**Kick-off: hydraulic plate compactor for excavators**

Contractors who run 4 to 9 t excavators need to compact trench fill and slopes without sending a man with a hand-held plate into the trench. We want a plate compactor that hangs from the boom and runs on the machine's auxiliary oil. It is a mid-priced product, and we plan 300 a year.

**Fit**
- Works in a 700 mm wide trench, sole no longer than 1,050 mm, height under the boom adapter at most 620 mm
- At most 500 kg, ready for work, without adapter
- Takes our existing boom adapters. They use M16 bolts, either eight on a 270 mm circle (one on the centre line) or eight in two rows 310 mm apart, at 45 and 133 mm each side of the middle. A third adapter has six M20 bolts in two rows 340 mm apart, at 80 mm pitch.
- Excavator hoses end in 37° swivel nuts, 1 1/16-12 for supply and return and 3/4-16 for the drain line.

**Work**
- At least 0.34 m² flat on the ground
- At least 30 kN of vibrating force on 76 L/min at 150 bar
- Some machines deliver up to 100 L/min; the compactor must not run faster on these.
- The operator pushes down with up to 40 kN and drags the plate lengthwise with up to 15 kN. Neither may make metal strike metal.
- No more than 8 kN of the shaking may reach the boom.
- Work comes in short bursts, with a move to the next spot between them.

**Safety and surroundings**
- If whatever keeps the shaking from the boom fails, the plate must still hang on the boom.
- The oil supply is often shut off at full speed. This must not harm the drive.
- Mud, stones, rain and dust are normal. Ports must be closed while the unit is off the machine.

Processes and suppliers are open.

The designer's answer:

### What the ground and the boom ask for

The unit has two halves with opposite needs. The lower half should shake hard and the upper half should hardly shake at all, while 40 kN of push passes between them. The spring between the halves therefore comes first. It must be stiff enough to carry the push within a short travel, and soft enough to keep the shaking under 8 kN.

### One rotor across the plate

An unbalanced rotor makes the force. Two geared rotors turning against each other would pull only up and down, but they need gears and four bearings. With weights of the section I use, each sweeps a circle of 223 mm, so the pair needs 446 mm. Only 394 mm is free between the inner limiter lugs. One rotor wins, and its pull goes round in the upright lengthwise plane.

The weight is a cylinder 137 mm across and 134 mm long, 43 mm off the axis. That is 15.5 kg × 0.043 m = 0.67 kg m. A bought 33 cm³ gear motor at 95 percent efficiency turns 76 L/min into about 2,190 rpm, which gives 35 kN. At 150 bar, less the orifice's 7, and 90 percent it gives about 68 N m, less line losses. Lifting the weight takes 6.5 N m.

The motor bolts straight to the exciter, with its splined shaft in the rotor's hollow end. On the quiet frame it would be spared the shaking, but its shaft would have to follow 30 mm of travel. I let the hoses flex instead.

### Rubber that leans 15 degrees

Four bonded rubber mounts, 174 mm square and 102 mm high, join the halves. Each gives 350 N/mm in shear and 1,700 in compression. The base weighs about 270 kg, so the sole orbits at about 0.67 / 270 = 2.5 mm radius. The rubber's pull adds a little, so I allow 3 mm.

| Mounts | Stiffness upright | Sag at 40 kN | Shaking passed on |
|---|---|---|---|
| Pure shear | 1,400 N/mm | 29 mm | 4.2 kN |
| Leaning 15° | 1,760 N/mm | 23 mm | 5.3 kN |
| Leaning 30° | 2,750 N/mm | 15 mm | 8.3 kN |
| Lying flat | 6,800 N/mm | 6 mm | 20 kN |

With 30 mm of travel, pure shear plus the orbit strikes the stops, and 30 degrees passes on too much. Fifteen degrees meets both limits on the catalogue stiffness.

Height decides where the mounts go. Exciter, travel, mounts, valve block and top plate one over the other would take 360 + 30 + 174 + 76 + 20 = 660 mm. So the frame's legs straddle the exciter, the mounts sit outside the legs, and the motor looks out through an arch. The unit is 562 mm high.

### Stops that also hold the base

At each end a 36 mm bolt of 42CrMo4 crosses a fork of two lugs on the sole and passes through a slot in the frame's end plate. It has 30 mm of play up and down. The end plate has 15 mm to each lug. The bolts are meant to clear the end plates in normal work, but if the rubber tears they carry the base. The bolt's shoulder and an M30 lock nut clamp the inner lug, which holds the bolt tight. In the outer lug it has half a millimetre of play.

### Sole and frame

The sole is 25 mm wear steel, 610 mm wide, with 630 mm flat and both ends raised 30 degrees so that it rides over loose fill. Each end takes 149.5 mm of the length, which brings it to 929 mm. Twice the thickness would last longer but adds about 112 kg, and the unit would pass 500 kg. The inside bend radius is four thicknesses, because this plate cracks on a tighter one.

The frame is S355, 20 mm thick where it carries the boom and 12 mm in the panels and shelf. At 300 a year I choose laser-cut plate, bent where that saves a seam and MAG welded in jigs, over castings that need patterns.

Stones could break the motor's hose ends and let oil out under pressure, so an 8 mm steel guard on the base covers them. It stands 3 mm off the motor's end, flush with the sole's edge, and folds inward over the fittings. Its top edge is 37 mm from the frame's side, which has only 3 mm of play across, and the travel of 30 mm brings no part of the frame down on it. Three countersunk M12 screws hold it to a bar welded on the sole, so it comes off for work on the hoses and the oil plugs.

### A housing that lets the rotor in

The exciter housing is a foot, two 25 mm walls and a length of tube, welded and stress relieved before machining. The 137 mm weight enters through a 140 mm bore in either wall. A retainer then fills the gap between that bore and the 90 mm bearing. Each spherical roller bearing carries 17.5 kN.

The wall seats are milled 188 mm apart from one another, which sets the rotor's end float at 0.5 mm. The walls are welded through to the foot, since their load reverses about 37 times a second.

Six M16 screws hold the foot on two rails. At 230 N m each clamps with about 230 / (0.2 × 0.016) = 72 kN. At a friction of 0.15 the six hold 65 kN against the rotor's 35. The rails are faced and tapped after welding, because welding pulls the sole out of flat.

About half a litre of oil splashes the bearings. Five O-rings in 4 mm deep spaces, a fifth less than their cord, close the joints. The vent breathes through a riser in the blind wall that drains back.

### Oil: one speed, and a soft stop

The valve block sits on the quiet frame. Oil passes an 8 mm orifice that drops 7 bar at 76 L/min. A bought bypass cartridge holds that drop and spills the rest to the return, so 100 L/min shouldn't speed up the rotor. The motor is bought with a relief valve and a check valve built in. In a stall the relief opens at 170 bar and passes the 76 L/min that come through the orifice, so the cartridge never spills more than the other 24. With the relief in the cartridge, a stall would send the full 100 through it, and it is rated for 80.

When the supply stops, the rotor drives the motor as a pump, and the check valve lets the oil go round at the motor itself. From the block, 76 L/min would have to come through a 9 mm way at 20 m/s. That takes 870 × 20² / 2 = 1.7 bar, and air pressure gives only about 1. A wider way wouldn't be enough, since the hose to the motor also draws on the air pressure.

The block is machined from 6061-T6 aluminium. Adapters bring the ports to the excavator's swivel nuts, with caps for storage. The motor's drain has its own union beside the block.

### Bought parts

Mounts, bearings, motor, cartridge, hoses, fittings, O-rings and all fasteners except the limiter bolts are bought.

### Order of assembly

1. Weld, machine and paint base, frame and housing.
2. On the bench, pass the rotor in, then fit retainers with bearings, covers, drain plug, oil, level plug, vent and motor. Spin and leak test.
3. Screw the exciter to the rails.
4. Bolt the mounts to the frame, lower it over the exciter and bolt the mounts to the brackets.
5. Fit the limiter bolts.
6. Slide in the valve block with its hoses, connect the motor and cap the ports.
7. Screw the guard to its bar.

### Check against the brief

| Target | Verdict |
|---|---|
| 700 mm trench | met, 610 mm |
| Length 1,050 mm | met, 929 mm |
| Height 620 mm | met, 562 mm, and 592 mm hanging at the stops |
| 500 kg | met by estimate, 437 kg; weigh the first unit |
| 0.34 m² flat | met, 0.630 × 0.610 = 0.384 m² |
| 30 kN on 76 L/min | met by calculation, 35 kN at full speed; the torque that the ground takes is to be tested |
| No faster on 100 L/min | to be tested; the cartridge spills 24 L/min, in work and in a stall, and is rated for 80 |
| 40 kN push | not shown yet; through the middle the first strike comes at (30 − 3) × 1,760 = 47.5 kN, but rubber varies, creeps and softens when hot, and the maker must assure 40,000 / 27 = 1,480 N/mm; to be tested off centre, where the frame tilts |
| 15 kN drag | to be tested; with the frame held level the first strike comes at (15 − 3) × 1,400 = 16.8 kN, but tilt or softer rubber can use up that margin |
| 8 kN to the boom | 5.3 kN from the catalogue stiffness; to be tested, since rubber stiffens when shaken fast; at 37 Hz the mounts may reach 8,000 / 3 = 2,670 N/mm, which their maker must confirm |
| Adapters and hose ends | met, 18 mm holes for both M16 patterns, 22 mm for M20; JIC 1 1/16-12 and 3/4-16 |
| Base held if rubber fails | met at rest; 270 × 9.81 = 2.6 kN on one limiter bolt puts about 16 N/mm², of 355, in the 23 mm of end plate below the slot; blows with the rotor running are to be worked out |
| Shut-off at full speed | met by calculation; 76 L/min goes round through the motor's 16 mm way at 6.3 m/s, which takes 870 × 6.3² / 2 = 0.17 bar, and its check valve takes 0.3, together 0.47 of the 1 bar or so that air pressure gives; to be tested |
| Closed ports | met, three caps |
| Mud, stones, rain and dust | stones not met, as the guard's ends are open; sealing against the rest is to be tested |
| Slopes | to be tested, since oil runs to the lower bearing |
| Short bursts | to be tested for heat in the rubber; not meant for hours without a pause |
| Mid price | not costed |

Some weak spots remain. Under full push and sway together, the hoses bend close to their least radii of 75 and 45 mm, so longer ones must be tried. The drag margin is small, and a wider fork gap has to be worked out. The orifice is drilled in the aluminium itself, which dirty oil can wear until the rotor runs faster; it needs a hard steel insert. Small stones can still fall in through the gap behind the guard's top edge. Its ends are open above the mounts, and stones of up to about 80 mm can roll in there to the hose ends. Before release the guard needs closed ends and a rubber lip, which aren't in the model yet. The foot screws are unevenly spaced, so the worst one sees an estimated 16 kN, still far below its preload.

design.py (build123d, millimetres) builds the pieces and their assembly, and ends with product, the parts list, where each made piece names the folder of its shop programs. Its other words: bodies: what moves as one, the first standing still; joins: how the copies of a body hold; joints: a tree, each at 0 in the pose drawn; stops: copies that meet at the end of a range; springs: their two ends; cables: drawn only; order: each copy with the way it comes from, and how far; show: about six seconds of the product at work; stands: false if it is held, hung or bolted down; mounted: what a wall, door or bench holds; part_of: the larger machine; carries: the load of its use; yearly: how many are made in a year; spec: the ratings, loads, sizes and flows of such a product. Part 1 of 2:

FILE: design.py
"""Hydraulic plate compactor for a 4 to 9 t excavator: 35 kN at 2200 rpm, on 76 L/min and 150 bar."""
from math import acos, cos, degrees, radians, sin, tan

from build123d import *


PLATE, PANEL = 20, 12

# Threads as (diameter, pitch), and clearance holes
M8, M10, M12, M14, M16, M22, M30 = (8, 1.25), (10, 1), (12, 1.75), (14, 2), (16, 2), (22, 1.5), (30, 2)
SAE8, SAE12 = (19.05, 1.588), (26.99, 2.117)  # 3/4-16 UNF, 1 1/16-12 UN
R18, R38 = (9.73, 0.907), (16.66, 1.337)  # ISO 7-1 pipe threads 1/8 and 3/8, without the plugs' taper
M8_HOLE, M12_HOLE, M14_HOLE, M16_HOLE = 9, 13.5, 15, 17.5

# Sole
SOLE_L, SOLE_W, SOLE_T, SOLE_FLAT = 929, 610, 25, 630
NOSE_R, NOSE_ANGLE, NOSE_CLIP = 4 * SOLE_T, 30, 70  # wear plate cracks on a tighter radius
NOSE_L = ((SOLE_L - SOLE_FLAT) / 2 - (NOSE_R + SOLE_T) * sin(radians(NOSE_ANGLE))) / cos(radians(NOSE_ANGLE))

# Top plate, with the hole patterns of the boom adapters
TOP_W, TOP_L, TOP_R, TOP_Z, TOP_OPENING = 467, 495, 10, 542, 155
TOP_CIRCLE, ROW_Y, ROW_XS, OUTER_ROW_Y, OUTER_PITCH, DOWEL_Y = 270, 155, (-133, -45, 45, 133), 170, 80, 120
TOP_HOLES = {18: [polar(TOP_CIRCLE / 2, a) for a in range(0, 360, 45)] + [(x, y) for y in (-ROW_Y, ROW_Y) for x in ROW_XS],
             22: [(n * OUTER_PITCH, y) for y in (-OUTER_ROW_Y, OUTER_ROW_Y) for n in (-1, 0, 1)],
             11: [(ROW_XS[-1], -DOWEL_Y), (ROW_XS[0], DOWEL_Y)]}

# Isolators
ISO_SIDE, ISO_H, ISO_T, ISO_PITCH, ISO_Y = 174, 102, 4, 146, 242
ISO_WAIST, ISO_FLARE, ISO_SKIN, ISO_CORNER = 150, 190, 4, 50
ISO_HOLE, ISO_SHEAR, ISO_COMPRESSION = 13, 350, 1700  # rates in N/mm, of natural rubber at 70 Shore A
ISO_HOLES = [(u * ISO_PITCH / 2, v * ISO_PITCH / 2) for u in (-1, 1) for v in (-1, 1)]

# Side plates: upright above the bend, leaning inward below it
FRAME_W, FRAME_L, FRAME_TOP_L = 364, 2 * ISO_Y + ISO_SIDE, 450
BEND_Z, BEND_R, BEND_K, LEAN, SLOPE = 357, 25, 0.43, 15, 30
BEND_L = radians(LEAN) * (BEND_R + BEND_K * PLATE)
LEG_L, LEG_CLIP, ISO_DROP, SHOULDER_R = 271, 10, 171, 50
ARCH_W, ARCH_Z, ARCH_R = 2 * ISO_Y - ISO_SIDE, 403, 80
LEG = Pos(FRAME_W / 2 - BEND_R, 0, BEND_Z) * Rot(0, LEAN, 0) * Pos(BEND_R, 0, -ISO_DROP) * Plane.YZ.location
LEG_END = (LEG * Pos(0, ISO_DROP - LEG_L)).position

# Brackets and gussets
BRACKET_R, BRACKET_CLIP, GUSSET_H, GUSSET_SNIPE = 5, 5, 152, 10
BRACKET_RUN = (FRAME_L - SOLE_FLAT) / 2  # the clipped corner clears the sole's bend
BRACKET_FACE = LEG * Pos(0, 0, ISO_H + 2 * PLATE)
BRACKET_DROP = (BRACKET_FACE.position.Z - SOLE_T) / cos(radians(LEAN))
GUSSET_X = BRACKET_FACE.position.X - BRACKET_DROP * sin(radians(LEAN))

# Shelf and sloping panels
SHELF_Y, SHELF_Z, SHELF_L = -300, 377, 135
WINDOW_W, WINDOW_H, WINDOW_R = 190, 117, 6
UNION_AT, UNION_HOLE = (-141, 115), 20
PANEL_Y = -SHELF_Y - PANEL * cos(radians(SLOPE))
PANEL_L = (TOP_Z - SHELF_Z - PANEL * sin(radians(SLOPE))) / cos(radians(SLOPE))

# Travel limiters: each bolt floats in its slot and each end plate in its fork; they bear only in overload.
BOOM_FORCE, ORBIT = 40000, 3  # newtons from a 9 t excavator, and the radius of the orbit
SAG = BOOM_FORCE / 4 / (ISO_SHEAR * cos(radians(LEAN)) ** 2 + ISO_COMPRESSION * sin(radians(LEAN)) ** 2)
TRAVEL, SWAY, LIMITER_Z, END_PLATE_Z, SLOT_W = 30, 15, 160, 304, 42
LUG_R, LUG_H, LUG_TAPER, LUG_BEVEL = 50, 170, 15, 4
PIN_AF, PIN_HEAD, FORK_GAP = 41, 15, PLATE + 2 * SWAY
PIN_L = FORK_GAP + PLATE + 1  # the head stays clear, so that shoulder and nut clamp the inner lug
LUG_HOLE, INNER_LUG_HOLE, PIN_D, PIN_TAIL, PIN_THREAD_L = 36.5, 30.5, 36, 60, 41
PIN_RELIEF_D, PIN_RELIEF_L, PIN_LEAD = 29, 3, 1.5

# Exciter housing
AXIS_Z, WALL_R, WALL_FACE, SEAT_X = 217, 143, 96, 94  # the seats are milled to one distance after welding
WALL_T = 25
WALL_X = WALL_FACE - WALL_T
FOOT_W, FOOT_T, FOOT_CLIP, RAIL_W, RAIL_T = 280, 19, 15, 44, 24
FOOT_Z, FOOT_BOLT_X, FOOT_BOLT_YS = SOLE_T + RAIL_T, (FOOT_W - RAIL_W) / 2, (-110, 55, 110)
FOOT_HOLES = [(x, y) for x in (-FOOT_BOLT_X, FOOT_BOLT_X) for y in FOOT_BOLT_YS]
FOOT_RUN = 40  # the clipped corners clear the frame's legs at full travel and sway
WALL_DROP = AXIS_Z - FOOT_Z - FOOT_T
WALL_ROOT, WALL_BEVEL = 2, 35  # root face and angle to ISO 9692-1: the walls are welded through to the foot
DRUM_D, DRUM_WALL, WALL_BORE, SEAT_D, RAIL_TAP, FOOT_PAD = 273, 8, 140, 214, 21, 48
TOOLING_D, WALL_TOOLING = 9, [(u * 105, -113) for u in (-1, 1)]  # outside the drum, behind the cover
FOOT_TOOLING = [(u * 50, v * 120) for u in (-1, 1) for v in (-1, 1)]  # between the walls
WALL_TAP, WALL_DRILL = 18, 21  # blind, so that no bolt hole passes the O-ring by
PLUG_R, OIL_TAP, OIL_PLUG_L = 118, 14, 10
LEVEL_AT, DRAIN_AT = polar(PLUG_R, 230), polar(PLUG_R, 290)  # 0.5 L goes in at the level hole, and the weight skims it by 13
VENT_R, VENT_D, VENT_TAP, RISER_L = 84, 6, 11, 63  # the vent breathes near the axis, clear of the oil's throw, through a riser that drains back
CORD, GROOVE_W, GROOVE_H, COVER_SEAL, MOTOR_SEAL = 5, 6.5, 4, 110, 75  # O-rings, squeezed by a fifth

# Retainers, covers and rotor
COVER_D, COVER_T, COVER_CIRCLE, RETAINER_T, EDGE = 210, 24, 180, 23, 1
COVER_HOLES = [polar(COVER_CIRCLE / 2, a) for a in range(45, 360, 90)]
JACKING_HOLES = [polar(COVER_CIRCLE / 2, a) for a in (90, 270)]  # two screws push the retainer out
COVER_X = SEAT_X + RETAINER_T
MOTOR_X = COVER_X + COVER_T
BEARING_BORE, BEARING_D, BEARING_W, RACE_D, RACE_PLAY = 40, 90, 33, 80, 0.07  # 22308 to ISO 15
BEARING_X, LIP_D, LIP_T, SLIP = 80, 78, 6, 0.1
BEARING_SEAT = BEARING_D - 0.04  # P6, ground: the load runs round the outer ring, so it is pressed in
SPIGOT_D, SPIGOT_L = WALL_BORE - 0.04, SEAT_X - BEARING_X + LIP_T  # H6/g6, ground: it carries the rotor's pull
RIM_D, RIM_L = BEARING_D - SLIP, COVER_X - BEARING_X - BEARING_W - SLIP  # the cover's rim shuts the outer ring in
WEIGHT_D, WEIGHT_L, THROW = 137, 134, 43  # 15.5 kg, 43 off the axis: 0.67 kg m
END_FLOAT, COLLAR_D, JOURNAL_D = 0.5, 50, BEARING_BORE - 0.02  # g6: the load turns with the inner rings, so they slide on
COLLAR_X, BLIND_END, DRIVE_END = BEARING_X - END_FLOAT / 2, 114, 127

# Motor: SAE J744 B two-bolt flange, 13-tooth 16/32 spline
PILOT_D, PILOT_L, PILOT_BORE, PILOT_BORE_L, MOTOR_PITCH, MOTOR_SHAFT_L, SHAFT_HOLE = 101.6, 9.5, 101.65, 10, 146, 41, 50
SPLINE_TEETH, SPLINE_MODULE, SPLINE_ANGLE = 13, 25.4 / 16, radians(30)  # ANSI B92.1 involute, flat root, side fit
SPLINE_MINOR, SPLINE_L, SPLINE_HOLE_L, SPLINE_RELIEF_D, SPLINE_RELIEF_L = 19.1, 29, 38, 24, 6
SPLINE_SOCKET, SPLINE_SHAFT = (2.62, SPLINE_MINOR, 22.8), (2.43, 18.4, 22)  # width on the pitch circle, minor and major diameter
MOTOR_FLANGE, MOTOR_W, MOTOR_H, MOTOR_L, MOTOR_DROP, MOTOR_PORT_Z = 14, 110, 126, 145, 18, 110
MOTOR_HOLES = [(u * MOTOR_PITCH / 2, 0) for u in (-1, 1)]
MOTOR_PORTS = [*(Pos(u * MOTOR_W / 2, -MOTOR_DROP, MOTOR_PORT_Z) * Rot(0, u * 90, 0) for u in (-1, 1)),
               Pos(0, MOTOR_H / 2 - MOTOR_DROP, MOTOR_PORT_Z) * Rot(-90, 0, 0)]  # inlet, outlet and drain

# Guard over the motor's hose ends: bent plate, screwed to a tapped bar at the sole's edge
GUARD_T, GUARD_W, GUARD_H, GUARD_R, GUARD_ANGLE, GUARD_ROOF, GUARD_GAP = 8, 280, 255, 16, 45, 75, 2
GUARD_BAR_W, GUARD_BAR_H, GUARD_SCREW_L, SINK_R = 180, 36, 25, 12  # the bar stays below the foot bolts' way in
GUARD_HOLES = [(x, GUARD_BAR_H / 2 - GUARD_GAP) for x in (-70, 0, 70)]

# Valve block: SAE J1926 ports and cartridge cavities after ISO 7789, as steps of (diameter, depth) from a face.
# A third size is the mouth of the cone that seats an O-ring in that step, or leads one into it.
BLOCK_W, BLOCK_L, BLOCK_H, BLOCK_Y = 128, 88, 64, -239
P_X, P_Z, T_X, T_Z, REGULATOR_Y, SPOT_D, SPOT_L = -40, 42, 29, 22, -7, 41, 1
GALLERY_D, ORIFICE_D, ORIFICE_Y, ORIFICE_L = 16, 8, 1, 3  # the orifice drops 7 bar at 76 L/min
SENSE_Y, SENSE_Z, LINK_D, PLUG_L, PLUG_SUNK, SEAL_ANGLE = 15, 46, 9, 8, 2, 15
SIDE_PORT_X, BYPASS_X = BLOCK_W / 2 - 21, BLOCK_W / 2 - 39
PORT = [(SPOT_D, SPOT_L), (SAE12[0], 23.2, 29.2), (24.9, 26.5)]
PLUG_PORT = [(11, PLUG_SUNK), (M10[0], 11.5)]
CARTRIDGE_AF, CARTRIDGE_THREAD_L = 27, 13
REGULATOR_CAVITY = [(M22[0], 16, 23.8), (20.5, 26), (19, 44, 20), (17, 56.5, 18), (14, BLOCK_W / 2 - P_X)]
BLOCK_HOLES, BLOCK_TAPPED = [(-15, -32), (-15, 32), (53, 32)], [(M8[0], 19), (6.8, 23)]
BLOCK_FACES = {"under": Plane((0, 0, 0), (1, 0, 0), (0, 0, -1)),
               "front": Plane((0, -BLOCK_L / 2, 0), (1, 0, 0), (0, -1, 0)), "rear": Plane((0, BLOCK_L / 2, 0), (-1, 0, 0), (0, 1, 0)),
               "right": Plane((BLOCK_W / 2, 0, 0), (0, 1, 0), (1, 0, 0))}
PORTS = [("front", (P_X, P_Z), BLOCK_L / 2 + ORIFICE_Y),  # P, up to the orifice
         ("front", (T_X, T_Z), BLOCK_L / 2 + ORIFICE_Y),  # T
         ("rear", (-P_X, P_Z), BLOCK_L / 2 - ORIFICE_Y - ORIFICE_L),  # to the motor
         ("rear", (-T_X, T_Z), BLOCK_L / 2)]  # from the motor
CAVITIES = [("right", (REGULATOR_Y, P_Z), REGULATOR_CAVITY)]
LINKS = [("under", (BYPASS_X, -REGULATOR_Y), P_Z),  # the regulator's spill to T
         ("right", (SENSE_Y, SENSE_Z), BLOCK_W / 2 - P_X),  # the pressure behind the orifice
         ("rear", (-SIDE_PORT_X, SENSE_Z), BLOCK_L / 2 - REGULATOR_Y)]  # and on to the regulator's spring side

# Fittings: SAE J514, as (thread, hexagon, bore); one set of lengths, the 37 degree cone as a step, the studs without their O-rings
DASH12, DASH8 = (SAE12[0], 32, 15.5), (SAE8[0], 24, 10)
STUD_L, FITTING_HEX_L, FLARE_THREAD_L, FLARE_L, SWIVEL_GAP, SWIVEL_L = 15, 11, 15, 21, 4, 21
HOSE_END_L, UNION_L, UNION_HEX_L, UNION_THREAD_L, UNION_NOSE_L, MOTOR_TAP = 70, 26, 8, 14, 3, 19
DUST_CAP_D, DUST_CAP_L, DUST_CAP_T = 22, 15, 1.5  # on the drain union
ELBOW90, ELBOW45, ELBOW_LEAN = (90, 34, 20), (45, 22, 8), 40  # (angle, height, reach); the outlets lean into the arch

# Fasteners: heads as (across flats, height), washers as (bore, diameter, thickness)
BOLT_HEAD = {8: (13, 5.3), 12: (18, 7.5), 14: (21, 8.8), 16: (24, 10)}
LOCK_NUT = {12: (18, 14.9), 30: (46, 30)}
WASHER = {12: (13, 24, 2.5), 30: (31, 56, 4)}
LOCK_WASHER = {8: (8.4, 14.8, 2), 12: (12.5, 21.1, 2.5), 14: (14.5, 24.1, 3), 16: (16.5, 27.4, 3.5)}  # as tightened flat

HEX, THROUGH, FLIP = "hexagon", None, Rot(180, 0, 0)
ON_BASE = (Align.CENTER, Align.CENTER, Align.MIN)
STANDING, HANGING = (Align.CENTER, Align.MIN), (Align.CENTER, Align.MAX)


def tap_drill(size):
    return round(size[0] - size[1], 1)


def hexagon(af, height):
    with BuildPart(mode=Mode.PRIVATE) as part:
        Cylinder(0.6 * af, height, align=ON_BASE)
        chamfer(edges().filter_by(GeomType.CIRCLE), 0.09 * af)
        with BuildSketch():
            RegularPolygon(af / 2, 6, major_radius=False)
        extrude(amount=height, mode=Mode.INTERSECT)
    return part.part


def stack(start, *steps, holes=()):
    """Rounds (diameter, length) and hexagons (across flats, length, HEX) from z = start upward, with holes (diameter, depth) from below."""
    with BuildPart(mode=Mode.PRIVATE) as part:
        z = start
        for size, length, *is_hex in steps:
            add(Pos(0, 0, z) * (hexagon(size, length) if is_hex else Solid.make_cylinder(size / 2, length)))
            z += length
        with Locations(Pos(0, 0, start) * FLIP):
            for d, depth in holes:
                Hole(d / 2, depth)
    return part.part


def ring(bore, d, length, start=0):
    return stack(start, (d, length), holes=[(bore, THROUGH)])


def spline_flanks(width, minor, major):
    """Points on each involute flank, in order round the spline."""
    pitch_d, rising = SPLINE_TEETH * SPLINE_MODULE, []
    for n in range(5):
        d = minor + (major - minor) * n / 4
        angle = acos(pitch_d * cos(SPLINE_ANGLE) / d)
        rising.append((d / 2, degrees(width / pitch_d + tan(SPLINE_ANGLE) - SPLINE_ANGLE - tan(angle) + angle)))
    return [[polar(r, 360 * tooth / SPLINE_TEETH - side * half) for r, half in rising[::side]] for tooth in range(SPLINE_TEETH) for side in (1, -1)]


def spline_section(sizes):
    flanks = spline_flanks(*sizes)
    with BuildSketch(mode=Mode.PRIVATE) as outline:
        with BuildLine():
            for flank, following in zip(flanks, flanks[1:] + flanks[:1]):
                Spline(*flank)
                Line(flank[-1], following[0])
        make_face()
    return outline.sketch


def make_sole():
    with BuildPart() as part:
        Box(SOLE_W, SOLE_FLAT / 2, SOLE_T, align=(Align.CENTER, Align.MIN, Align.MIN))
        centre = (0, SOLE_FLAT / 2, SOLE_T + NOSE_R)
        revolve(faces().sort_by(Axis.Y)[-1], Axis(centre, (1, 0, 0)), NOSE_ANGLE)
        with BuildSketch(Pos(centre) * Rot(NOSE_ANGLE, 0, 0) * Pos(0, 0, -SOLE_T - NOSE_R)):
            Rectangle(SOLE_W, NOSE_L, align=STANDING)
            chamfer(vertices().group_by(Axis.Y)[-1], NOSE_CLIP)
        extrude(amount=SOLE_T)
        mirror(about=Plane.XZ)
    return part.part


def make_bracket():
    with BuildPart() as part:
        with BuildSketch():
            with Locations((0, ISO_SIDE / 2)):
                Rectangle(ISO_SIDE, ISO_SIDE / 2 + BRACKET_DROP, align=HANGING)
            fillet(vertices().group_by(Axis.Y)[-1], BRACKET_R)
            chamfer(vertices().group_by(Axis.Y)[0], BRACKET_RUN, BRACKET_CLIP, reference=edges().sort_by(Axis.Y)[0])
        extrude(amount=PLATE)
        with Locations(*ISO_HOLES):
            Hole(M12_HOLE / 2)
    return part.part


def make_gusset():
    width = SOLE_W / 2 - GUSSET_X
    back = width * sin(radians(LEAN)) + GUSSET_H * cos(radians(LEAN))
    with BuildPart() as part:
        with BuildSketch():
            Polygon((GUSSET_SNIPE, 0), (width, 0), (width, GUSSET_H), polar(back, 90 - LEAN), polar(GUSSET_SNIPE, 90 - LEAN), align=None)
        extrude(amount=PLATE)
    return part.part


def lug_blank():
    x, y = polar(LUG_R, LUG_TAPER)
    y += LUG_H - LUG_R
    foot = x + y * tan(radians(LUG_TAPER))
    with BuildSketch(mode=Mode.PRIVATE) as blank:
        with BuildLine():
            Polyline((-x, y), (-foot, 0), (foot, 0), (x, y))
            ThreePointArc((x, y), (0, LUG_H), (-x, y))
        make_face()
    return blank.sketch


def make_lug(hole=LUG_HOLE):
    with BuildPart() as part:
        extrude(lug_blank(), PLATE)
        chamfer(edges().filter_by(Axis.X), LUG_BEVEL)  # weld preparation
        with Locations((0, LIMITER_Z - SOLE_T)):
            Hole(hole / 2)
    return part.part


def make_inner_lug():
    return make_lug(INNER_LUG_HOLE)


def make_rail():
    with BuildPart() as part:
        Box(RAIL_W, 2 * WALL_R, RAIL_T, align=ON_BASE)
        chamfer(edges().filter_by(Axis.Z), FOOT_CLIP)
        with Locations(*[(0, y, RAIL_T) for y in FOOT_BOLT_YS]):
            CounterBoreHole(tap_drill(M16) / 2, M16[0] / 2, RAIL_TAP)
    return part.part


def make_guard_bar():
    with BuildPart() as part:
        Box(GUARD_BAR_W, GUARD_BAR_H, PLATE, align=(Align.CENTER, Align.MIN, Align.MIN))
        with Locations(*[(x, y + GUARD_GAP) for x, y in GUARD_HOLES]):
            Hole(M12[0] / 2)
    return part.part


def make_guard():
    """Outer face on z = 0, with the roof bent toward the motor."""
    with BuildPart() as part:
        Box(GUARD_W, GUARD_H, GUARD_T, align=(Align.CENTER, Align.MIN, Align.MIN))
        centre = (0, GUARD_H, GUARD_T + GUARD_R)
        revolve(faces().sort_by(Axis.Y)[-1], Axis(centre, (1, 0, 0)), GUARD_ANGLE)
        with BuildSketch(Pos(centre) * Rot(GUARD_ANGLE, 0, 0) * Pos(0, 0, -GUARD_T - GUARD_R)):
            Rectangle(GUARD_W, GUARD_ROOF, align=STANDING)
        extrude(amount=GUARD_T)
        with Locations(*[Pos(x, y) * FLIP for x, y in GUARD_HOLES]):
            CounterSinkHole(M12_HOLE / 2, SINK_R, counter_sink_angle=90)
    return part.part


def make_top_plate():
    with BuildPart() as part:
        with BuildSketch():
            RectangleRounded(TOP_W, TOP_L, TOP_R)
            Circle(TOP_OPENING / 2, mode=Mode.SUBTRACT)
        extrude(amount=PLATE)
        for d, places in TOP_HOLES.items():
            with Locations(*places):
                Hole(d / 2)
    return part.part


def side_blank():
    """The side plate in the flat; the bend runs from y = 0 down to -BEND_L."""
    top, foot, half = TOP_Z - BEND_Z, -BEND_L - LEG_L, FRAME_L / 2
    shoulder = top - (half - FRAME_TOP_L / 2) / tan(radians(SLOPE))
    with BuildSketch(mode=Mode.PRIVATE) as blank:
        Polygon((-half, foot), (half, foot), (half, shoulder), (FRAME_TOP_L / 2, top), (-FRAME_TOP_L / 2, top), (-half, shoulder), align=None)
        fillet(vertices().group_by(Axis.Y)[1], SHOULDER_R)
        with Locations((0, ARCH_Z - BEND_Z)):
            RectangleRounded(ARCH_W, 2 * LEG_L, ARCH_R, align=HANGING, mode=Mode.SUBTRACT)
        chamfer(vertices().group_by(Axis.Y)[0], LEG_CLIP)
    return blank.sketch


def bent(share):
    """Takes the blank's line that lies this share of the way through the bend to its place."""
    return Pos(0, 0, -BEND_R) * Rot(LEAN * share, 0, 0) * Pos(0, BEND_L * share, BEND_R)


SIDE_HOLES = [bent(1) * Pos(x + u, v - BEND_L - ISO_DROP, PLATE) for x in (-ISO_Y, ISO_Y) for u, v in ISO_HOLES]


def make_side_plate():
    flat = extrude(side_blank(), PLATE)
    legs = bent(1) * split(flat, Plane.XZ.offset(BEND_L))
    slices = [(bent(share) * section(flat, Plane.XZ.offset(BEND_L * share))).faces().sort_by(Axis.X) for share in (0, 0.5, 1)]
    with BuildPart() as part:
        add(flat)
        split(bisect_by=Plane.XZ, keep=Keep.BOTTOM)
        for through_bend in zip(*slices):
            loft(through_bend)
        add(legs)
        with Locations(*SIDE_HOLES):
            Hole(M12_HOLE / 2)
    return part.part

def make_end_plate():
    height = END_PLATE_Z - LEG_END.Z
    top = LEG_END.X + height * tan(radians(LEAN))
    with BuildPart() as part:
        with BuildSketch():
            Polygon((-LEG_END.X, 0), (LEG_END.X, 0), (top, height), (-top, height), align=None)
            with Locations((0, LIMITER_Z - LEG_END.Z)):
                SlotOverall(PIN_D + 2 * TRAVEL, SLOT_W, rotation=90, mode=Mode.SUBTRACT)
        extrude(amount=PLATE)
    return part.part


def make_shelf():
    with BuildPart() as part:
        with Locations((0, SHELF_Y + SHELF_L / 2 - BLOCK_Y)):
            Box(FRAME_W, SHELF_L, PANEL, align=ON_BASE)
        with Locations(*BLOCK_HOLES):
            Hole(M8_HOLE / 2)
    return part.part


def make_rear_panel():
    with BuildPart() as part:
        with BuildSketch():
            Rectangle(FRAME_W, PANEL_L, align=STANDING)
        extrude(amount=PANEL)
    return part.part


def make_window_panel():
    with BuildPart() as part:
        with BuildSketch():
            Rectangle(FRAME_W, PANEL_L, align=STANDING)
            RectangleRounded(WINDOW_W, 2 * WINDOW_H, WINDOW_R, mode=Mode.SUBTRACT)
        extrude(amount=PANEL)
        with Locations(UNION_AT):
            Hole(UNION_HOLE / 2)
    return part.part


def foot_blank():
    x, y = FOOT_W / 2, WALL_R
    with BuildSketch(mode=Mode.PRIVATE) as blank:
        Polygon((0, -y), (x - FOOT_RUN, -y), (x, FOOT_CLIP - y), (x, y - FOOT_CLIP), (x - FOOT_RUN, y), (0, y), align=None)
        mirror(about=Plane.YZ)
    return blank.sketch


def make_foot():
    with BuildPart() as part:
        extrude(foot_blank(), FOOT_T, dir=(0, 0, 1))
        with BuildSketch():
            Rectangle(FOOT_W - 2 * FOOT_PAD, 2 * WALL_R)  # left as rolled between the two milled pads
        extrude(amount=FOOT_T - PLATE)
        with Locations(*FOOT_HOLES):
            Hole(M16_HOLE / 2)
        with Locations(*FOOT_TOOLING):
            Hole(TOOLING_D / 2)
    return part.part


def wall_blank():
    with BuildSketch(mode=Mode.PRIVATE) as blank:
        Circle(WALL_R)
        Rectangle(2 * WALL_R, WALL_DROP, align=HANGING)
    return blank.sketch

def plain_wall():
    with BuildPart(mode=Mode.PRIVATE) as part:
        extrude(wall_blank(), WALL_T)
        sill = faces().sort_by(Axis.Y)[0]
        chamfer(sill.edges().sort_by(Axis.Z)[-1], WALL_T - WALL_ROOT, angle=WALL_BEVEL, reference=sill)
        with Locations((0, 0, SEAT_X - WALL_X)):
            Cylinder(SEAT_D / 2, WALL_T, align=ON_BASE, mode=Mode.SUBTRACT)
            CounterBoreHole(WALL_BORE / 2, WALL_BORE / 2 + GROOVE_W, GROOVE_H)
            chamfer(edges().filter_by(GeomType.CIRCLE).group_by(SortBy.RADIUS)[0].sort_by(Axis.Z)[-1], EDGE)
            with Locations(*COVER_HOLES):
                CounterBoreHole(tap_drill(M14) / 2, M14[0] / 2, WALL_TAP, WALL_DRILL)
        with Locations(*WALL_TOOLING):
            Hole(TOOLING_D / 2)
    return part.part


def make_blind_wall():
    with BuildPart() as part:
        add(plain_wall())
        with Locations(Pos(0, WALL_R, WALL_T / 2) * Rot(-90, 0, 0)):
            CounterBoreHole(tap_drill(R18) / 2, R18[0] / 2, VENT_TAP, RISER_L)
        with Locations(Pos(0, VENT_R) * FLIP):
            Hole(VENT_D / 2, WALL_T / 2)
    return part.part


def make_motor_wall():
    with BuildPart() as part:
        add(plain_wall())
        with Locations((*LEVEL_AT, WALL_T), (*DRAIN_AT, WALL_T)):
            CounterBoreHole(tap_drill(R38) / 2, R38[0] / 2, OIL_TAP)
    return part.part


def make_drum():
    with BuildPart() as part:
        Cylinder(DRUM_D / 2, 2 * WALL_X)
        Hole(DRUM_D / 2 - DRUM_WALL)
    return part.part


def make_rotor():
    with BuildPart() as part:
        add(stack(-BLIND_END, (JOURNAL_D, BLIND_END - COLLAR_X), (COLLAR_D, 2 * COLLAR_X), (JOURNAL_D, DRIVE_END - COLLAR_X)))
        blind_end, *roots, drive_end = edges().filter_by(GeomType.CIRCLE).group_by(SortBy.RADIUS)[0].sort_by(Axis.Z)
        chamfer([blind_end, drive_end], EDGE)
        fillet(roots, EDGE)
        with Locations((0, -THROW)):
            Cylinder(WEIGHT_D / 2, WEIGHT_L)
        with Locations((0, 0, DRIVE_END)):
            Hole(SPLINE_MINOR / 2, SPLINE_HOLE_L)
        add(stack(DRIVE_END - SPLINE_L - SPLINE_RELIEF_L, (SPLINE_RELIEF_D, SPLINE_RELIEF_L)), mode=Mode.SUBTRACT)
        with BuildSketch(Plane.XY.offset(DRIVE_END)):
            add(spline_section(SPLINE_SOCKET))
        extrude(amount=-SPLINE_L, mode=Mode.SUBTRACT)
    return part.part


def make_retainer():
    with BuildPart() as part:
        add(stack(-SPIGOT_L, (SPIGOT_D, SPIGOT_L), (COVER_D, RETAINER_T)))
        with Locations((0, 0, RETAINER_T)):
            CounterBoreHole(LIP_D / 2, BEARING_SEAT / 2, COVER_X - BEARING_X)
        rims = edges().filter_by(GeomType.CIRCLE).group_by(Axis.Z)
        chamfer([*rims[-1], rims[0].sort_by(SortBy.RADIUS)[-1]], EDGE)
        with Locations(*COVER_HOLES):
            Hole(M14_HOLE / 2)
        with Locations(*JACKING_HOLES):
            Hole(M12[0] / 2)
    return part.part


def make_blind_cover():
    with BuildPart() as part:
        add(stack(-RIM_L, (RIM_D, RIM_L), (COVER_D, COVER_T)))
        rims = edges().filter_by(GeomType.CIRCLE).sort_by(Axis.Z)
        chamfer([rims[0], rims[-1]], EDGE)
        with Locations((0, 0, -RIM_L)):
            Cylinder(LIP_D / 2, RIM_L, align=ON_BASE, mode=Mode.SUBTRACT)
        add(ring(COVER_SEAL, COVER_SEAL + 2 * GROOVE_W, GROOVE_H), mode=Mode.SUBTRACT)
        with Locations(*COVER_HOLES):
            Hole(M14_HOLE / 2)
    return part.part


def make_motor_cover():
    with BuildPart() as part:
        add(make_blind_cover())
        with Locations((0, 0, COVER_T)):
            CounterBoreHole(SHAFT_HOLE / 2, PILOT_BORE / 2, PILOT_BORE_L)
        add(ring(MOTOR_SEAL, MOTOR_SEAL + 2 * GROOVE_W, GROOVE_H, COVER_T - PILOT_L - GROOVE_H), mode=Mode.SUBTRACT)
        with Locations(*MOTOR_HOLES):
            Hole(M12[0] / 2)
    return part.part


def make_limiter_bolt():
    with BuildPart() as part:
        add(stack(-PIN_L - PIN_TAIL, (M30[0], PIN_TAIL - PIN_RELIEF_L), (PIN_RELIEF_D, PIN_RELIEF_L), (PIN_D, PIN_L)))
        chamfer(edges().sort_by(Axis.Z)[0], PIN_LEAD)
        with BuildSketch():
            RegularPolygon(PIN_AF / 2, 6, major_radius=False)
        extrude(amount=PIN_HEAD)
    return part.part


def seal_cones(steps):
    """Each cone as (radius, z) at its mouth and at its foot."""
    tops = [0] + [-step[1] for step in steps]
    return [((mouth / 2, z), (d / 2, z - (mouth - d) / 2 / tan(radians(SEAL_ANGLE)))) for z, (d, _, *cone) in zip(tops, steps) for mouth in cone]


def make_valve_block():
    holes = [(face, at, PORT + [(GALLERY_D, depth)]) for face, at, depth in PORTS] + CAVITIES
    holes += [(face, at, PLUG_PORT + [(LINK_D, depth)]) for face, at, depth in LINKS]
    holes += [("under", (x, -y), BLOCK_TAPPED) for x, y in BLOCK_HOLES] + [("front", (P_X, P_Z), [(ORIFICE_D, BLOCK_L)])]
    with BuildPart() as part:
        Box(BLOCK_W, BLOCK_L, BLOCK_H, align=ON_BASE)
        for face, at, steps in holes:
            with Locations(BLOCK_FACES[face] * Pos(at)):
                for d, depth, *_ in steps:
                    Hole(d / 2, depth)
                for (mouth, top), (foot, bottom) in seal_cones(steps):
                    with Locations((0, 0, bottom)):
                        Cone(foot, mouth, top - bottom, align=ON_BASE, mode=Mode.SUBTRACT)
    return part.part


# Bought parts
def make_o_ring(bore):
    with BuildPart() as part:
        Torus((bore + CORD) / 2, CORD / 2)
    return part.part


def make_bolt(d, length):
    return stack(-length, (d, length), (*BOLT_HEAD[d], HEX))


def make_lock_nut(d):
    af, height = LOCK_NUT[d]
    return stack(0, (af, 0.75 * height, HEX), (0.9 * af, 0.25 * height), holes=[(d, THROUGH)])


def make_isolator_plate():
    with BuildPart() as part:
        with BuildSketch():
            RectangleRounded(ISO_SIDE, ISO_SIDE, BRACKET_R)
        extrude(amount=ISO_T)
        with Locations(*ISO_HOLES):
            Hole(ISO_HOLE / 2)
    return part.part


def make_isolator_rubber():
    half = ISO_H / 2 - ISO_T
    with BuildPart() as part:
        Box(ISO_SIDE, ISO_SIDE, 2 * half)
        chamfer(edges().filter_by(Axis.Z), ISO_CORNER)
        with BuildSketch(Plane.XZ):
            with BuildLine():
                waist = ThreePointArc((ISO_FLARE / 2, ISO_SKIN - half), (ISO_WAIST / 2, 0), (ISO_FLARE / 2, half - ISO_SKIN))
                Line(waist @ 1, waist @ 0)
            make_face()
        revolve(axis=Axis.Z, mode=Mode.SUBTRACT)
    return part.part


def make_bearing_inner_ring():
    with BuildPart() as part:
        with Locations((0, 0, BEARING_W / 2)):
            Sphere(RACE_D / 2)
            Box(BEARING_D, BEARING_D, BEARING_W - 4, mode=Mode.INTERSECT)
            Cylinder(COLLAR_D / 2, BEARING_W)
        Hole(BEARING_BORE / 2)
        chamfer(edges().filter_by(GeomType.CIRCLE).group_by(SortBy.RADIUS)[0], 1.5)
    return part.part


def make_bearing_outer_ring():
    with BuildPart() as part:
        with Locations((0, 0, BEARING_W / 2)):
            Cylinder(BEARING_D / 2, BEARING_W)
            Sphere((RACE_D + RACE_PLAY) / 2, mode=Mode.SUBTRACT)
    return part.part


def make_motor():
    with BuildPart() as part:
        with BuildSketch():
            Circle(60)
            with Locations(*MOTOR_HOLES):
                Circle(14)
            make_hull()
        extrude(amount=MOTOR_FLANGE)
        with Locations(*MOTOR_HOLES):
            Hole(14.3 / 2)
        add(stack(-PILOT_L, (PILOT_D, PILOT_L)))
        with BuildSketch(Pos(0, -MOTOR_DROP, MOTOR_FLANGE)):
            Rectangle(MOTOR_W, MOTOR_H)
            chamfer(vertices(), 32)
        extrude(amount=MOTOR_L - MOTOR_FLANGE)
        with BuildSketch(Pos(0, -MOTOR_DROP, MOTOR_L)):
            with GridLocations(56, 80, 2, 2):
                RegularPolygon(10, 6)
        extrude(amount=8)
        add(stack(-PILOT_L, (25, 55), (44, 40)), mode=Mode.SUBTRACT)
        for port, (d, _) in zip(MOTOR_PORTS, (SAE12, SAE12, SAE8)):
            with Locations(port):
                Hole(d / 2, MOTOR_TAP)
        with Locations(MOTOR_PORTS[0]):
            Hole(GALLERY_D / 2)  # the oil's way round the gears, by the built-in valves
    return part.part


def make_motor_shaft():
    with BuildPart() as part:
        add(stack(-PILOT_L, (24.95, 55.05), (43.9, 39.9)))
        with BuildSketch():
            add(spline_section(SPLINE_SHAFT))
        extrude(amount=-MOTOR_SHAFT_L)
    return part.part


def flare(d):
    return (d, FLARE_THREAD_L), (d - 4, FLARE_L - FLARE_THREAD_L)


def make_adapter(d, af, bore):
    return stack(-STUD_L, (d, STUD_L), (af, FITTING_HEX_L, HEX), *flare(d), holes=[(bore, THROUGH)])


def make_port_cap(d, af, _):
    with BuildPart() as part:
        add(stack(SWIVEL_GAP, (af, SWIVEL_L, HEX), (af - 1, 10), holes=[(d, FLARE_L - SWIVEL_GAP)]))
        chamfer(edges().sort_by(Axis.Z)[-1], EDGE)
    return part.part


def make_hose_end(d, af, bore):
    neck, ferrule = (d - 4, 5), (af - 1, HOSE_END_L - SWIVEL_GAP - SWIVEL_L - 5)
    return stack(SWIVEL_GAP, (af, SWIVEL_L, HEX), neck, ferrule, holes=[(d, FLARE_L - SWIVEL_GAP), (bore, THROUGH)])


def outlet(angle, height, reach):
    return Pos(0, 0, height) * Rot(-angle, 0, 0) * Pos(0, 0, reach)


def make_elbow(d, af, bore, angle, height, reach):
    end, body = outlet(angle, height, reach), reach + d / 2 + 2
    with BuildPart() as part:
        add(stack(-STUD_L, (d, STUD_L), (af, FITTING_HEX_L, HEX), (d - 2, height - FITTING_HEX_L)))
        add(end * stack(-body, (af - 2, body, HEX), *flare(d)))
        with Locations(end):
            Hole(bore / 2, reach + bore / 2 + 1)
        with Locations(FLIP):
            Hole((bore - 0.5) / 2, height)
    return part.part


def make_drain_union(d, af, bore):
    return stack(-UNION_L - FLARE_L, *flare(d)[::-1], (d, UNION_L), (af, UNION_HEX_L, HEX), (d, UNION_THREAD_L), (d - 4, UNION_NOSE_L), holes=[(bore, THROUGH)])


def make_drain_cap(d, _, bore):
    with BuildPart() as part:
        add(stack(-DUST_CAP_L, (DUST_CAP_D, DUST_CAP_L + DUST_CAP_T), holes=[(d, DUST_CAP_L)]))
        chamfer(edges().sort_by(Axis.Z)[-1], EDGE)
        with Locations((0, 0, DUST_CAP_T)):
            Hole(bore / 2, DUST_CAP_T / 3)
    return part.part


def make_union_nut(d, af, _):
    return stack(0, (af, UNION_HEX_L, HEX), holes=[(d, THROUGH)])


def make_regulator():
    """Its nose takes P, the lower waist spills to T, and the upper waist feels the motor's side of the orifice."""
    return stack(-55, (17, 11), (13, 10), (19, 8), (15, 13), (M22[0], CARTRIDGE_THREAD_L),  # in the block
                 (CARTRIDGE_AF, 14, HEX), (25, 12), (14, 5, HEX), (8, 10), holes=[(10, 15)])


def make_guard_screw():
    head = SINK_R - M12[0] / 2
    with BuildPart() as part:
        add(stack(-GUARD_SCREW_L, (M12[0], GUARD_SCREW_L)))
        with Locations((0, 0, -head)):
            Cone(M12[0] / 2, SINK_R, head, align=ON_BASE)
        with BuildSketch():
            RegularPolygon(4, 6, major_radius=False)
        extrude(amount=-4, mode=Mode.SUBTRACT)
    return part.part


def make_plug(size, key, length=PLUG_L):  # DIN 906
    with BuildPart() as part:
        add(stack(-length, (size[0], length)))
        with BuildSketch():
            RegularPolygon(key / 2, 6, major_radius=False)
        extrude(amount=-length / 2, mode=Mode.SUBTRACT)
    return part.part


def make_vent():
    with BuildPart() as part:
        add(stack(-PLUG_L, (R18[0], PLUG_L), (13, PLUG_L, HEX)))
        with Locations((0, 0, -PLUG_L)):
            Hole(2, 1.75 * PLUG_L)
        with Locations(Pos(0, 0, PLUG_L / 2) * Rot(90, 0, 0)):
            Hole(1)
    return part.part


def raised(places, z):
    return [place * Pos(0, 0, z) for place in places]


def at(place, z=0):
    return (place * Pos(0, 0, z)).position


def way(place):
    return Plane(place).z_dir


def names(piece, last, first=1):
    return [f"{piece}-{n}" for n in range(first, last + 1)]


def thread(size, start, end, male=True, place=Pos()):
    return {"male": male, "d": size[0], "pitch": size[1], "from": at(place, start), "to": at(place, end)}


def put(copies, *path):
    return {"put": copies, "path": path}


# Places. Z of each points out of the face that the piece lies on.
HALF_TURNS = [Rot(0, 0, 0), Rot(0, 0, 180)]
MOUNTS = [turn * LEG * Pos(x, 0, PLATE) for turn in HALF_TURNS for x in (-ISO_Y, ISO_Y)]
ISO_SEATS = MOUNTS + [mount * Pos(0, 0, ISO_H) * FLIP for mount in MOUNTS]
ISO_NUTS = [seat * Pos(u, v, ISO_T) for seat in ISO_SEATS for u, v in ISO_HOLES]
ISO_WASHERS = [nut * Pos(0, 0, -ISO_T - PLATE) * FLIP for nut in ISO_NUTS]
FORKS = [turn * Plane.XZ.offset(ISO_Y).location for turn in HALF_TURNS]
PINS = [fork * Pos(0, LIMITER_Z, PIN_L - FORK_GAP / 2) * Rot(0, 0, 30) for fork in FORKS]
PIN_WASHERS = raised([pin * FLIP for pin in PINS], PIN_L + PLATE)
GUSSETS = [turn * Pos(GUSSET_X, y + PLATE / 2, SOLE_T) * Plane.XZ.location for turn in HALF_TURNS for y in (-ISO_Y, ISO_Y)]
PANELS = [turn * Pos(0, -PANEL_Y, SHELF_Z) * Rot(90 - SLOPE, 0, 0) for turn in HALF_TURNS]
BLIND, DRIVE = ENDS = [turn * Pos(0, 0, AXIS_Z) * Plane.YZ.location for turn in HALF_TURNS]
MOTOR = DRIVE * Pos(0, 0, MOTOR_X)
BLOCK = Pos(0, BLOCK_Y, SHELF_Z)
COVER_WASHERS = [end * Pos(x, y, MOTOR_X) for end in ENDS for x, y in COVER_HOLES]
FOOT_WASHERS = [Pos(x, y, FOOT_Z + FOOT_T) for x, y in FOOT_HOLES]
MOTOR_WASHERS = [MOTOR * Pos(x, y, MOTOR_FLANGE) for x, y in MOTOR_HOLES]
BLOCK_WASHERS = [BLOCK * Pos(x, y, -PANEL) * FLIP for x, y in BLOCK_HOLES]
ADAPTERS = [BLOCK * BLOCK_FACES[face].location * Pos(*xy, -SPOT_L) for face, xy, _ in PORTS]
REGULATOR, *PLUGS = [BLOCK * BLOCK_FACES[face].location * Pos(xy) for face, xy, _ in CAVITIES + LINKS]

*ELBOWS, MOTOR_DRAIN = [MOTOR * port * Rot(0, 0, lean) for port, lean in zip(MOTOR_PORTS, (ELBOW_LEAN, -ELBOW_LEAN, 0))]
UNION = PANELS[0] * Pos(*UNION_AT, PANEL)
GUARD = Pos(-SOLE_W / 2, 0, SOLE_T + GUARD_GAP) * Plane.YZ.location  # here z points inward, to the motor
GUARD_SCREWS = [GUARD * Pos(x, y) * FLIP for x, y in GUARD_HOLES]
HOSE_ENDS = raised(ADAPTERS[2:], FITTING_HEX_L) + [elbow * outlet(*ELBOW90) for elbow in ELBOWS]
DRAIN_ENDS = [UNION * FLIP * Pos(0, 0, UNION_L), MOTOR_DRAIN * outlet(*ELBOW45)]
# Hoses: diameter, end on the frame, points and headings of the slack loop out through the arch, end on the motor.
HOSES = [(25, HOSE_ENDS[0], [([-30, -10, 435], [-1, 11, 3]), ([-130, 105, 380], [-11, 1, -14])], HOSE_ENDS[2]),  # pressure, 420 long
         (25, HOSE_ENDS[1], [([45, 0, 420], [-1, 11, 3]), ([-110, 40, 475], [-7, -8, -1])], HOSE_ENDS[3]),  # return, 610 long
         (14, DRAIN_ENDS[0], [([-100, -90, 415], [9, 8, 3]), ([-140, 15, 390], [-10, -1, -6])], DRAIN_ENDS[1])]  # the motor's drain, 320 long

if __name__ == "__main__":
    assembly = Compound(children=[
        Pos(0, 0, TOP_Z) * make_top_plate(),  # Top plate-1
        *[turn * Pos(FRAME_W / 2, 0, BEND_Z) * Plane.YZ.location for turn in HALF_TURNS] * make_side_plate(),  # Side plate
        *[fork * Pos(0, LEG_END.Z, -PLATE / 2) for fork in FORKS] * make_end_plate(),  # End plate
        BLOCK * Pos(0, 0, -PANEL) * make_shelf(),  # Shelf-1
        PANELS[0] * make_window_panel(),  # Window panel-1
        PANELS[1] * make_rear_panel(),  # Rear panel-1
        Pos(0, 0, 0) * make_sole(),  # Sole-1
        *raised(MOUNTS, ISO_H) * make_bracket(),  # Bracket
        *GUSSETS * make_gusset(),  # Gusset
        *[fork * Pos(0, SOLE_T, FORK_GAP / 2) for fork in FORKS] * make_lug(),  # Lug
        *[fork * Pos(0, SOLE_T, -FORK_GAP / 2 - PLATE) for fork in FORKS] * make_inner_lug(),  # Inner lug
        *[Pos(x, 0, SOLE_T) for x in (-FOOT_BOLT_X, FOOT_BOLT_X)] * make_rail(),  # Rail
        *ISO_SEATS * make_isolator_plate(),  # Isolator plate

        *raised(MOUNTS, ISO_H / 2) * make_isolator_rubber(),  # Isolator rubber
        *ISO_WASHERS * ring(*WASHER[12]),  # Isolator washer
        *raised(ISO_WASHERS, WASHER[12][2]) * make_bolt(12, 45),  # Isolator bolt
        *ISO_NUTS * make_lock_nut(12),  # Isolator nut
        *PINS * make_limiter_bolt(),  # Limiter bolt
        *PIN_WASHERS * ring(*WASHER[30]),  # Limiter washer
        *raised(PIN_WASHERS, WASHER[30][2]) * make_lock_nut(30),  # Limiter nut
        Pos(0, 0, FOOT_Z) * make_foot(),  # Foot-1
        BLIND * Pos(0, 0, WALL_X) * make_blind_wall(),  # Blind wall-1
        DRIVE * Pos(0, 0, WALL_X) * make_motor_wall(),  # Motor wall-1
        DRIVE * make_drum(),  # Drum-1
        *FOOT_WASHERS * ring(*LOCK_WASHER[16]),  # Foot washer
        *raised(FOOT_WASHERS, LOCK_WASHER[16][2]) * make_bolt(16, 40),  # Foot bolt
        DRIVE * make_rotor(),  # Rotor-1
        *raised(ENDS, BEARING_X) * make_bearing_inner_ring(),  # Bearing inner ring
        *raised(ENDS, BEARING_X) * make_bearing_outer_ring(),  # Bearing outer ring
        *raised(ENDS, SEAT_X) * make_retainer(),  # Retainer
        BLIND * Pos(0, 0, COVER_X) * make_blind_cover(),  # Blind cover-1
        DRIVE * Pos(0, 0, COVER_X) * make_motor_cover(),  # Motor cover-1
        *raised(ENDS, SEAT_X - GROOVE_H / 2) * make_o_ring(WALL_BORE),  # Retainer O-ring
        *raised(ENDS, COVER_X + GROOVE_H / 2) * make_o_ring(COVER_SEAL),  # Cover O-ring
        MOTOR * Pos(0, 0, -PILOT_L - GROOVE_H / 2) * make_o_ring(MOTOR_SEAL),  # Motor O-ring-1
        *COVER_WASHERS * ring(*LOCK_WASHER[14]),  # Cover washer
        *raised(COVER_WASHERS, LOCK_WASHER[14][2]) * make_bolt(14, 65),  # Cover bolt
        Pos(WALL_X + WALL_T / 2, 0, AXIS_Z + WALL_R) * make_vent(),  # Vent-1
        DRIVE * Pos(*LEVEL_AT, WALL_FACE) * make_plug(R38, 8, OIL_PLUG_L),  # Level plug-1
        DRIVE * Pos(*DRAIN_AT, WALL_FACE) * make_plug(R38, 8, OIL_PLUG_L),  # Drain plug-1
        MOTOR * make_motor(),  # Motor-1
        MOTOR * make_motor_shaft(),  # Motor shaft-1
        *MOTOR_WASHERS * ring(*LOCK_WASHER[12]),  # Motor washer
        *raised(MOTOR_WASHERS, LOCK_WASHER[12][2]) * make_bolt(12, 35),  # Motor bolt
        BLOCK * make_valve_block(),  # Valve block-1
        *BLOCK_WASHERS * ring(*LOCK_WASHER[8]),  # Block washer
        *raised(BLOCK_WASHERS, LOCK_WASHER[8][2]) * make_bolt(8, 30),  # Block bolt
        REGULATOR * make_regulator(),  # Regulator-1
        *raised(PLUGS, -PLUG_SUNK) * make_plug(M10, 5),  # Gallery plug
        *ADAPTERS * make_adapter(*DASH12),  # Adapter
        *raised(ADAPTERS[:2], FITTING_HEX_L) * make_port_cap(*DASH12),  # Port cap
        *ELBOWS * make_elbow(*DASH12, *ELBOW90),  # Elbow
        *HOSE_ENDS * make_hose_end(*DASH12),  # Hose end
        MOTOR_DRAIN * make_elbow(*DASH8, *ELBOW45),  # Drain elbow-1
        UNION * make_drain_union(*DASH8),  # Drain union-1
        UNION * Pos(0, 0, UNION_HEX_L + UNION_THREAD_L + UNION_NOSE_L) * make_drain_cap(*DASH8),  # Drain cap-1
        UNION * FLIP * Pos(0, 0, PANEL) * make_union_nut(*DASH8),  # Union nut-1
        *DRAIN_ENDS * make_hose_end(*DASH8),  # Drain hose end
        GUARD * Pos(0, -GUARD_GAP, GUARD_T) * make_guard_bar(),  # Guard bar-1
        GUARD * make_guard(),  # Guard-1
        *GUARD_SCREWS * make_guard_screw(),  # Guard screw
    ])

PAINT = "light grey paint"
PAINTED = ["Top plate", "Side plate", "End plate", "Shelf", "Window panel", "Rear panel", "Bracket", "Gusset", "Lug", "Inner lug", "Rail",
           "Foot", "Blind wall", "Motor wall", "Drum", "Retainer", "Blind cover", "Motor cover", "Guard bar", "Guard"]
ISOLATOR = f"bonded rubber sandwich mount 174 x 174 x 102, 70 Shore A, {ISO_SHEAR} N/mm in shear, {ISO_COMPRESSION} N/mm in compression"
BEARING = {"bought": "spherical roller bearing 22308 C4, 40 x 90 x 33", "material": "bearing steel 100Cr6", "finish": "steel"}
GEAR_MOTOR = ("hydraulic gear motor 33 cm3/rev 210 bar, SAE B two-bolt flange, 13T spline, "
              "with built-in relief valve at 170 bar and check valve of at most 0.3 bar, both for 76 L/min")
RIGHT, BACK, UP = Vector(1, 0, 0), Vector(0, 1, 0), Vector(0, 0, 1)
LEFT, FRONT, DOWN = -RIGHT, -BACK, -UP
ON_THE_BASE = {"Sole": 1, "Bracket": 4, "Gusset": 4, "Lug": 2, "Inner lug": 2, "Rail": 2, "Limiter bolt": 2, "Limiter washer": 2, "Limiter nut": 2,
               "Foot": 1, "Blind wall": 1, "Motor wall": 1, "Drum": 1, "Foot washer": 6, "Foot bolt": 6, "Bearing outer ring": 2, "Retainer": 2,
               "Blind cover": 1, "Motor cover": 1, "Retainer O-ring": 2, "Cover O-ring": 2, "Motor O-ring": 1, "Cover washer": 8, "Cover bolt": 8,
               "Vent": 1, "Level plug": 1, "Drain plug": 1, "Motor": 1, "Motor washer": 2, "Motor bolt": 2, "Elbow": 2, "Drain elbow": 1,
               "Guard bar": 1, "Guard": 1, "Guard screw": 3}


def plated(name, *threads):
    return {"bought": name, "material": "steel", "finish": "zinc steel", "threads": threads}


def fitting_threads(size, end):
    return thread(size, 0, -STUD_L), thread(size, 0, FLARE_THREAD_L, place=end)


def bolted(kind, last, first, out, *then):
    return [put(names(f"{kind} {piece}", last, first), out, *then) for piece in ("washer", "bolt")]


def isolator_bolts(seat):
    """Bolts and nuts come in sideways, past the end plate and the rubber's waist."""
    face = Plane(ISO_SEATS[seat])
    return [step for n, aside in ((4 * seat + 1, face.x_dir * -60), (4 * seat + 3, face.x_dir * 60))
            for step in (*bolted("Isolator", n + 1, n, face.z_dir * -50, aside), put(names("Isolator nut", n + 1, n), face.z_dir * 20, aside))]


def foot_bolt(n, out):
    """With its washer on, it passes under the cover."""
    return [{"group": f"foot bolt {n}", "steps": [{"put": [f"Foot bolt-{n}"]}, put([f"Foot washer-{n}"], DOWN * 45)]}, put([f"@foot bolt {n}"], UP * 37, out * 200)]


def limiter(n, out):
    """Washer and nut are held behind the inner lug, and the bolt is screwed into them by its head."""
    return [*[put([f"Limiter {piece}-{n}"], UP * 130, (UP - out) * 180, UP * 130) for piece in ("washer", "nut")], put([f"Limiter bolt-{n}"], out * 180)]


def bearing_end(n, cover, out):
    return [put([f"Retainer O-ring-{n}"], out * 60),
            {"group": f"bearing {n}", "steps": [{"put": [f"Retainer-{n}"]}, put([f"Bearing outer ring-{n}", f"Bearing inner ring-{n}"], out * 45)]},
            put([f"@bearing {n}"], out * 240), put([f"Cover O-ring-{n}"], out * 30), put([cover], out * 200), *bolted("Cover", 4 * n, 4 * n - 3, out * 70)]


product = {
    "name": "Hydraulic plate compactor",
    "yearly": 300,
    "pieces": {
        **{name: {"folder": name.lower().replace(" ", "_"), "material": "structural steel S355", "finish": PAINT} for name in PAINTED},
        "Sole": {"folder": "sole", "material": "wear steel 450 HB", "finish": PAINT},
        "Rotor": {"folder": "rotor", "material": "alloy steel 42CrMo4", "finish": "steel"},  # bought quenched and tempered, as for the limiter bolt
        "Limiter bolt": {"folder": "limiter_bolt", "material": "alloy steel 42CrMo4", "finish": "zinc steel",
                         "threads": [thread(M30, PIN_THREAD_L - PIN_L - PIN_TAIL, -PIN_L - PIN_TAIL)]},
        "Valve block": {"folder": "valve_block", "material": "aluminium 6061-T6", "finish": "aluminium"},
        "Isolator plate": plated(ISOLATOR),
        "Isolator rubber": {"bought": ISOLATOR, "material": "rubber NR", "finish": "black rubber"},
        # Bolts of class 8.8, on seats masked from paint: M8 to 20 N m, M12 to 93 (countersunk to 70), M14 to 148, M16 to 230; the limiter bolts, by their heads, to 350.
        # Those in tapped holes are set in medium-strength thread locker.
        "Isolator washer": {"bought": "ISO7089 M12"}, "Isolator bolt": {"bought": "ISO4017 M12x45"},
        "Isolator nut": plated("full-height lock nut ISO 7040 M12, class 8", thread(M12, 0, LOCK_NUT[12][1], False)),
        "Foot washer": plated("lock washer DIN 127 B for M16"), "Foot bolt": {"bought": "ISO4017 M16x40"},
        "Cover washer": plated("lock washer DIN 127 B for M14"), "Cover bolt": {"bought": "ISO4017 M14x65"},
        "Motor washer": plated("lock washer DIN 127 B for M12"), "Motor bolt": {"bought": "ISO4017 M12x35"},
        "Block washer": plated("lock washer DIN 127 B for M8"), "Block bolt": {"bought": "ISO4017 M8x30"},
        "Retainer O-ring": {"bought": "ORING 140x5"}, "Cover O-ring": {"bought": "ORING 110x5"}, "Motor O-ring": {"bought": "ORING 75x5"},  # NBR 70
        "Bearing inner ring": BEARING, "Bearing outer ring": BEARING,
        "Motor": {"bought": GEAR_MOTOR, "material": "cast iron", "finish": "dark grey paint",
                  "threads": [thread(size, 0, -MOTOR_TAP, False, port) for size, port in zip((SAE12, SAE12, SAE8), MOTOR_PORTS)]},
        "Motor shaft": {"bought": GEAR_MOTOR, "material": "steel", "finish": "steel"},
        "Guard screw": plated("countersunk socket screw ISO 10642 M12x25, class 8.8", thread(M12, M12[0] / 2 - SINK_R, -GUARD_SCREW_L)),
        "Limiter washer": plated("plain washer DIN 125 for M30"),
        "Limiter nut": plated("lock nut DIN 985 M30x2", thread(M30, 0, LOCK_NUT[30][1], False)),
        "Vent": plated("breather valve R1/8", thread(R18, 0, -PLUG_L)),
        **{name: plated("taper pipe plug DIN 906 R3/8", thread(R38, 0, -OIL_PLUG_L)) for name in ("Level plug", "Drain plug")},
        "Regulator": plated("bypass compensator cartridge 7 bar, 80 L/min, M22x1.5", thread(M22, 0, -CARTRIDGE_THREAD_L)),
        "Gallery plug": plated("taper pipe plug DIN 906 M10x1", thread(M10, 0, -PLUG_L)),
        "Adapter": plated("straight adapter 1 1/16-12 O-ring boss to JIC", *fitting_threads(SAE12, Pos(0, 0, FITTING_HEX_L))),
        "Port cap": plated("JIC cap 1 1/16-12", thread(SAE12, SWIVEL_GAP, FLARE_L, False)),
        "Elbow": plated("adjustable elbow 1 1/16-12 O-ring boss to JIC", *fitting_threads(SAE12, outlet(*ELBOW90))),
        "Hose end": plated("crimped JIC swivel 1 1/16-12 for high-flex two-wire hose DN16, 210 bar, least bend radius 75", thread(SAE12, SWIVEL_GAP, FLARE_L, False)),
        "Drain elbow": plated("adjustable 45 degree elbow 3/4-16 O-ring boss to JIC", *fitting_threads(SAE8, outlet(*ELBOW45))),
        "Drain union": plated("long JIC bulkhead union 3/4-16", thread(SAE8, 0, -UNION_L - FLARE_THREAD_L), thread(SAE8, UNION_HEX_L, UNION_HEX_L + UNION_THREAD_L)),
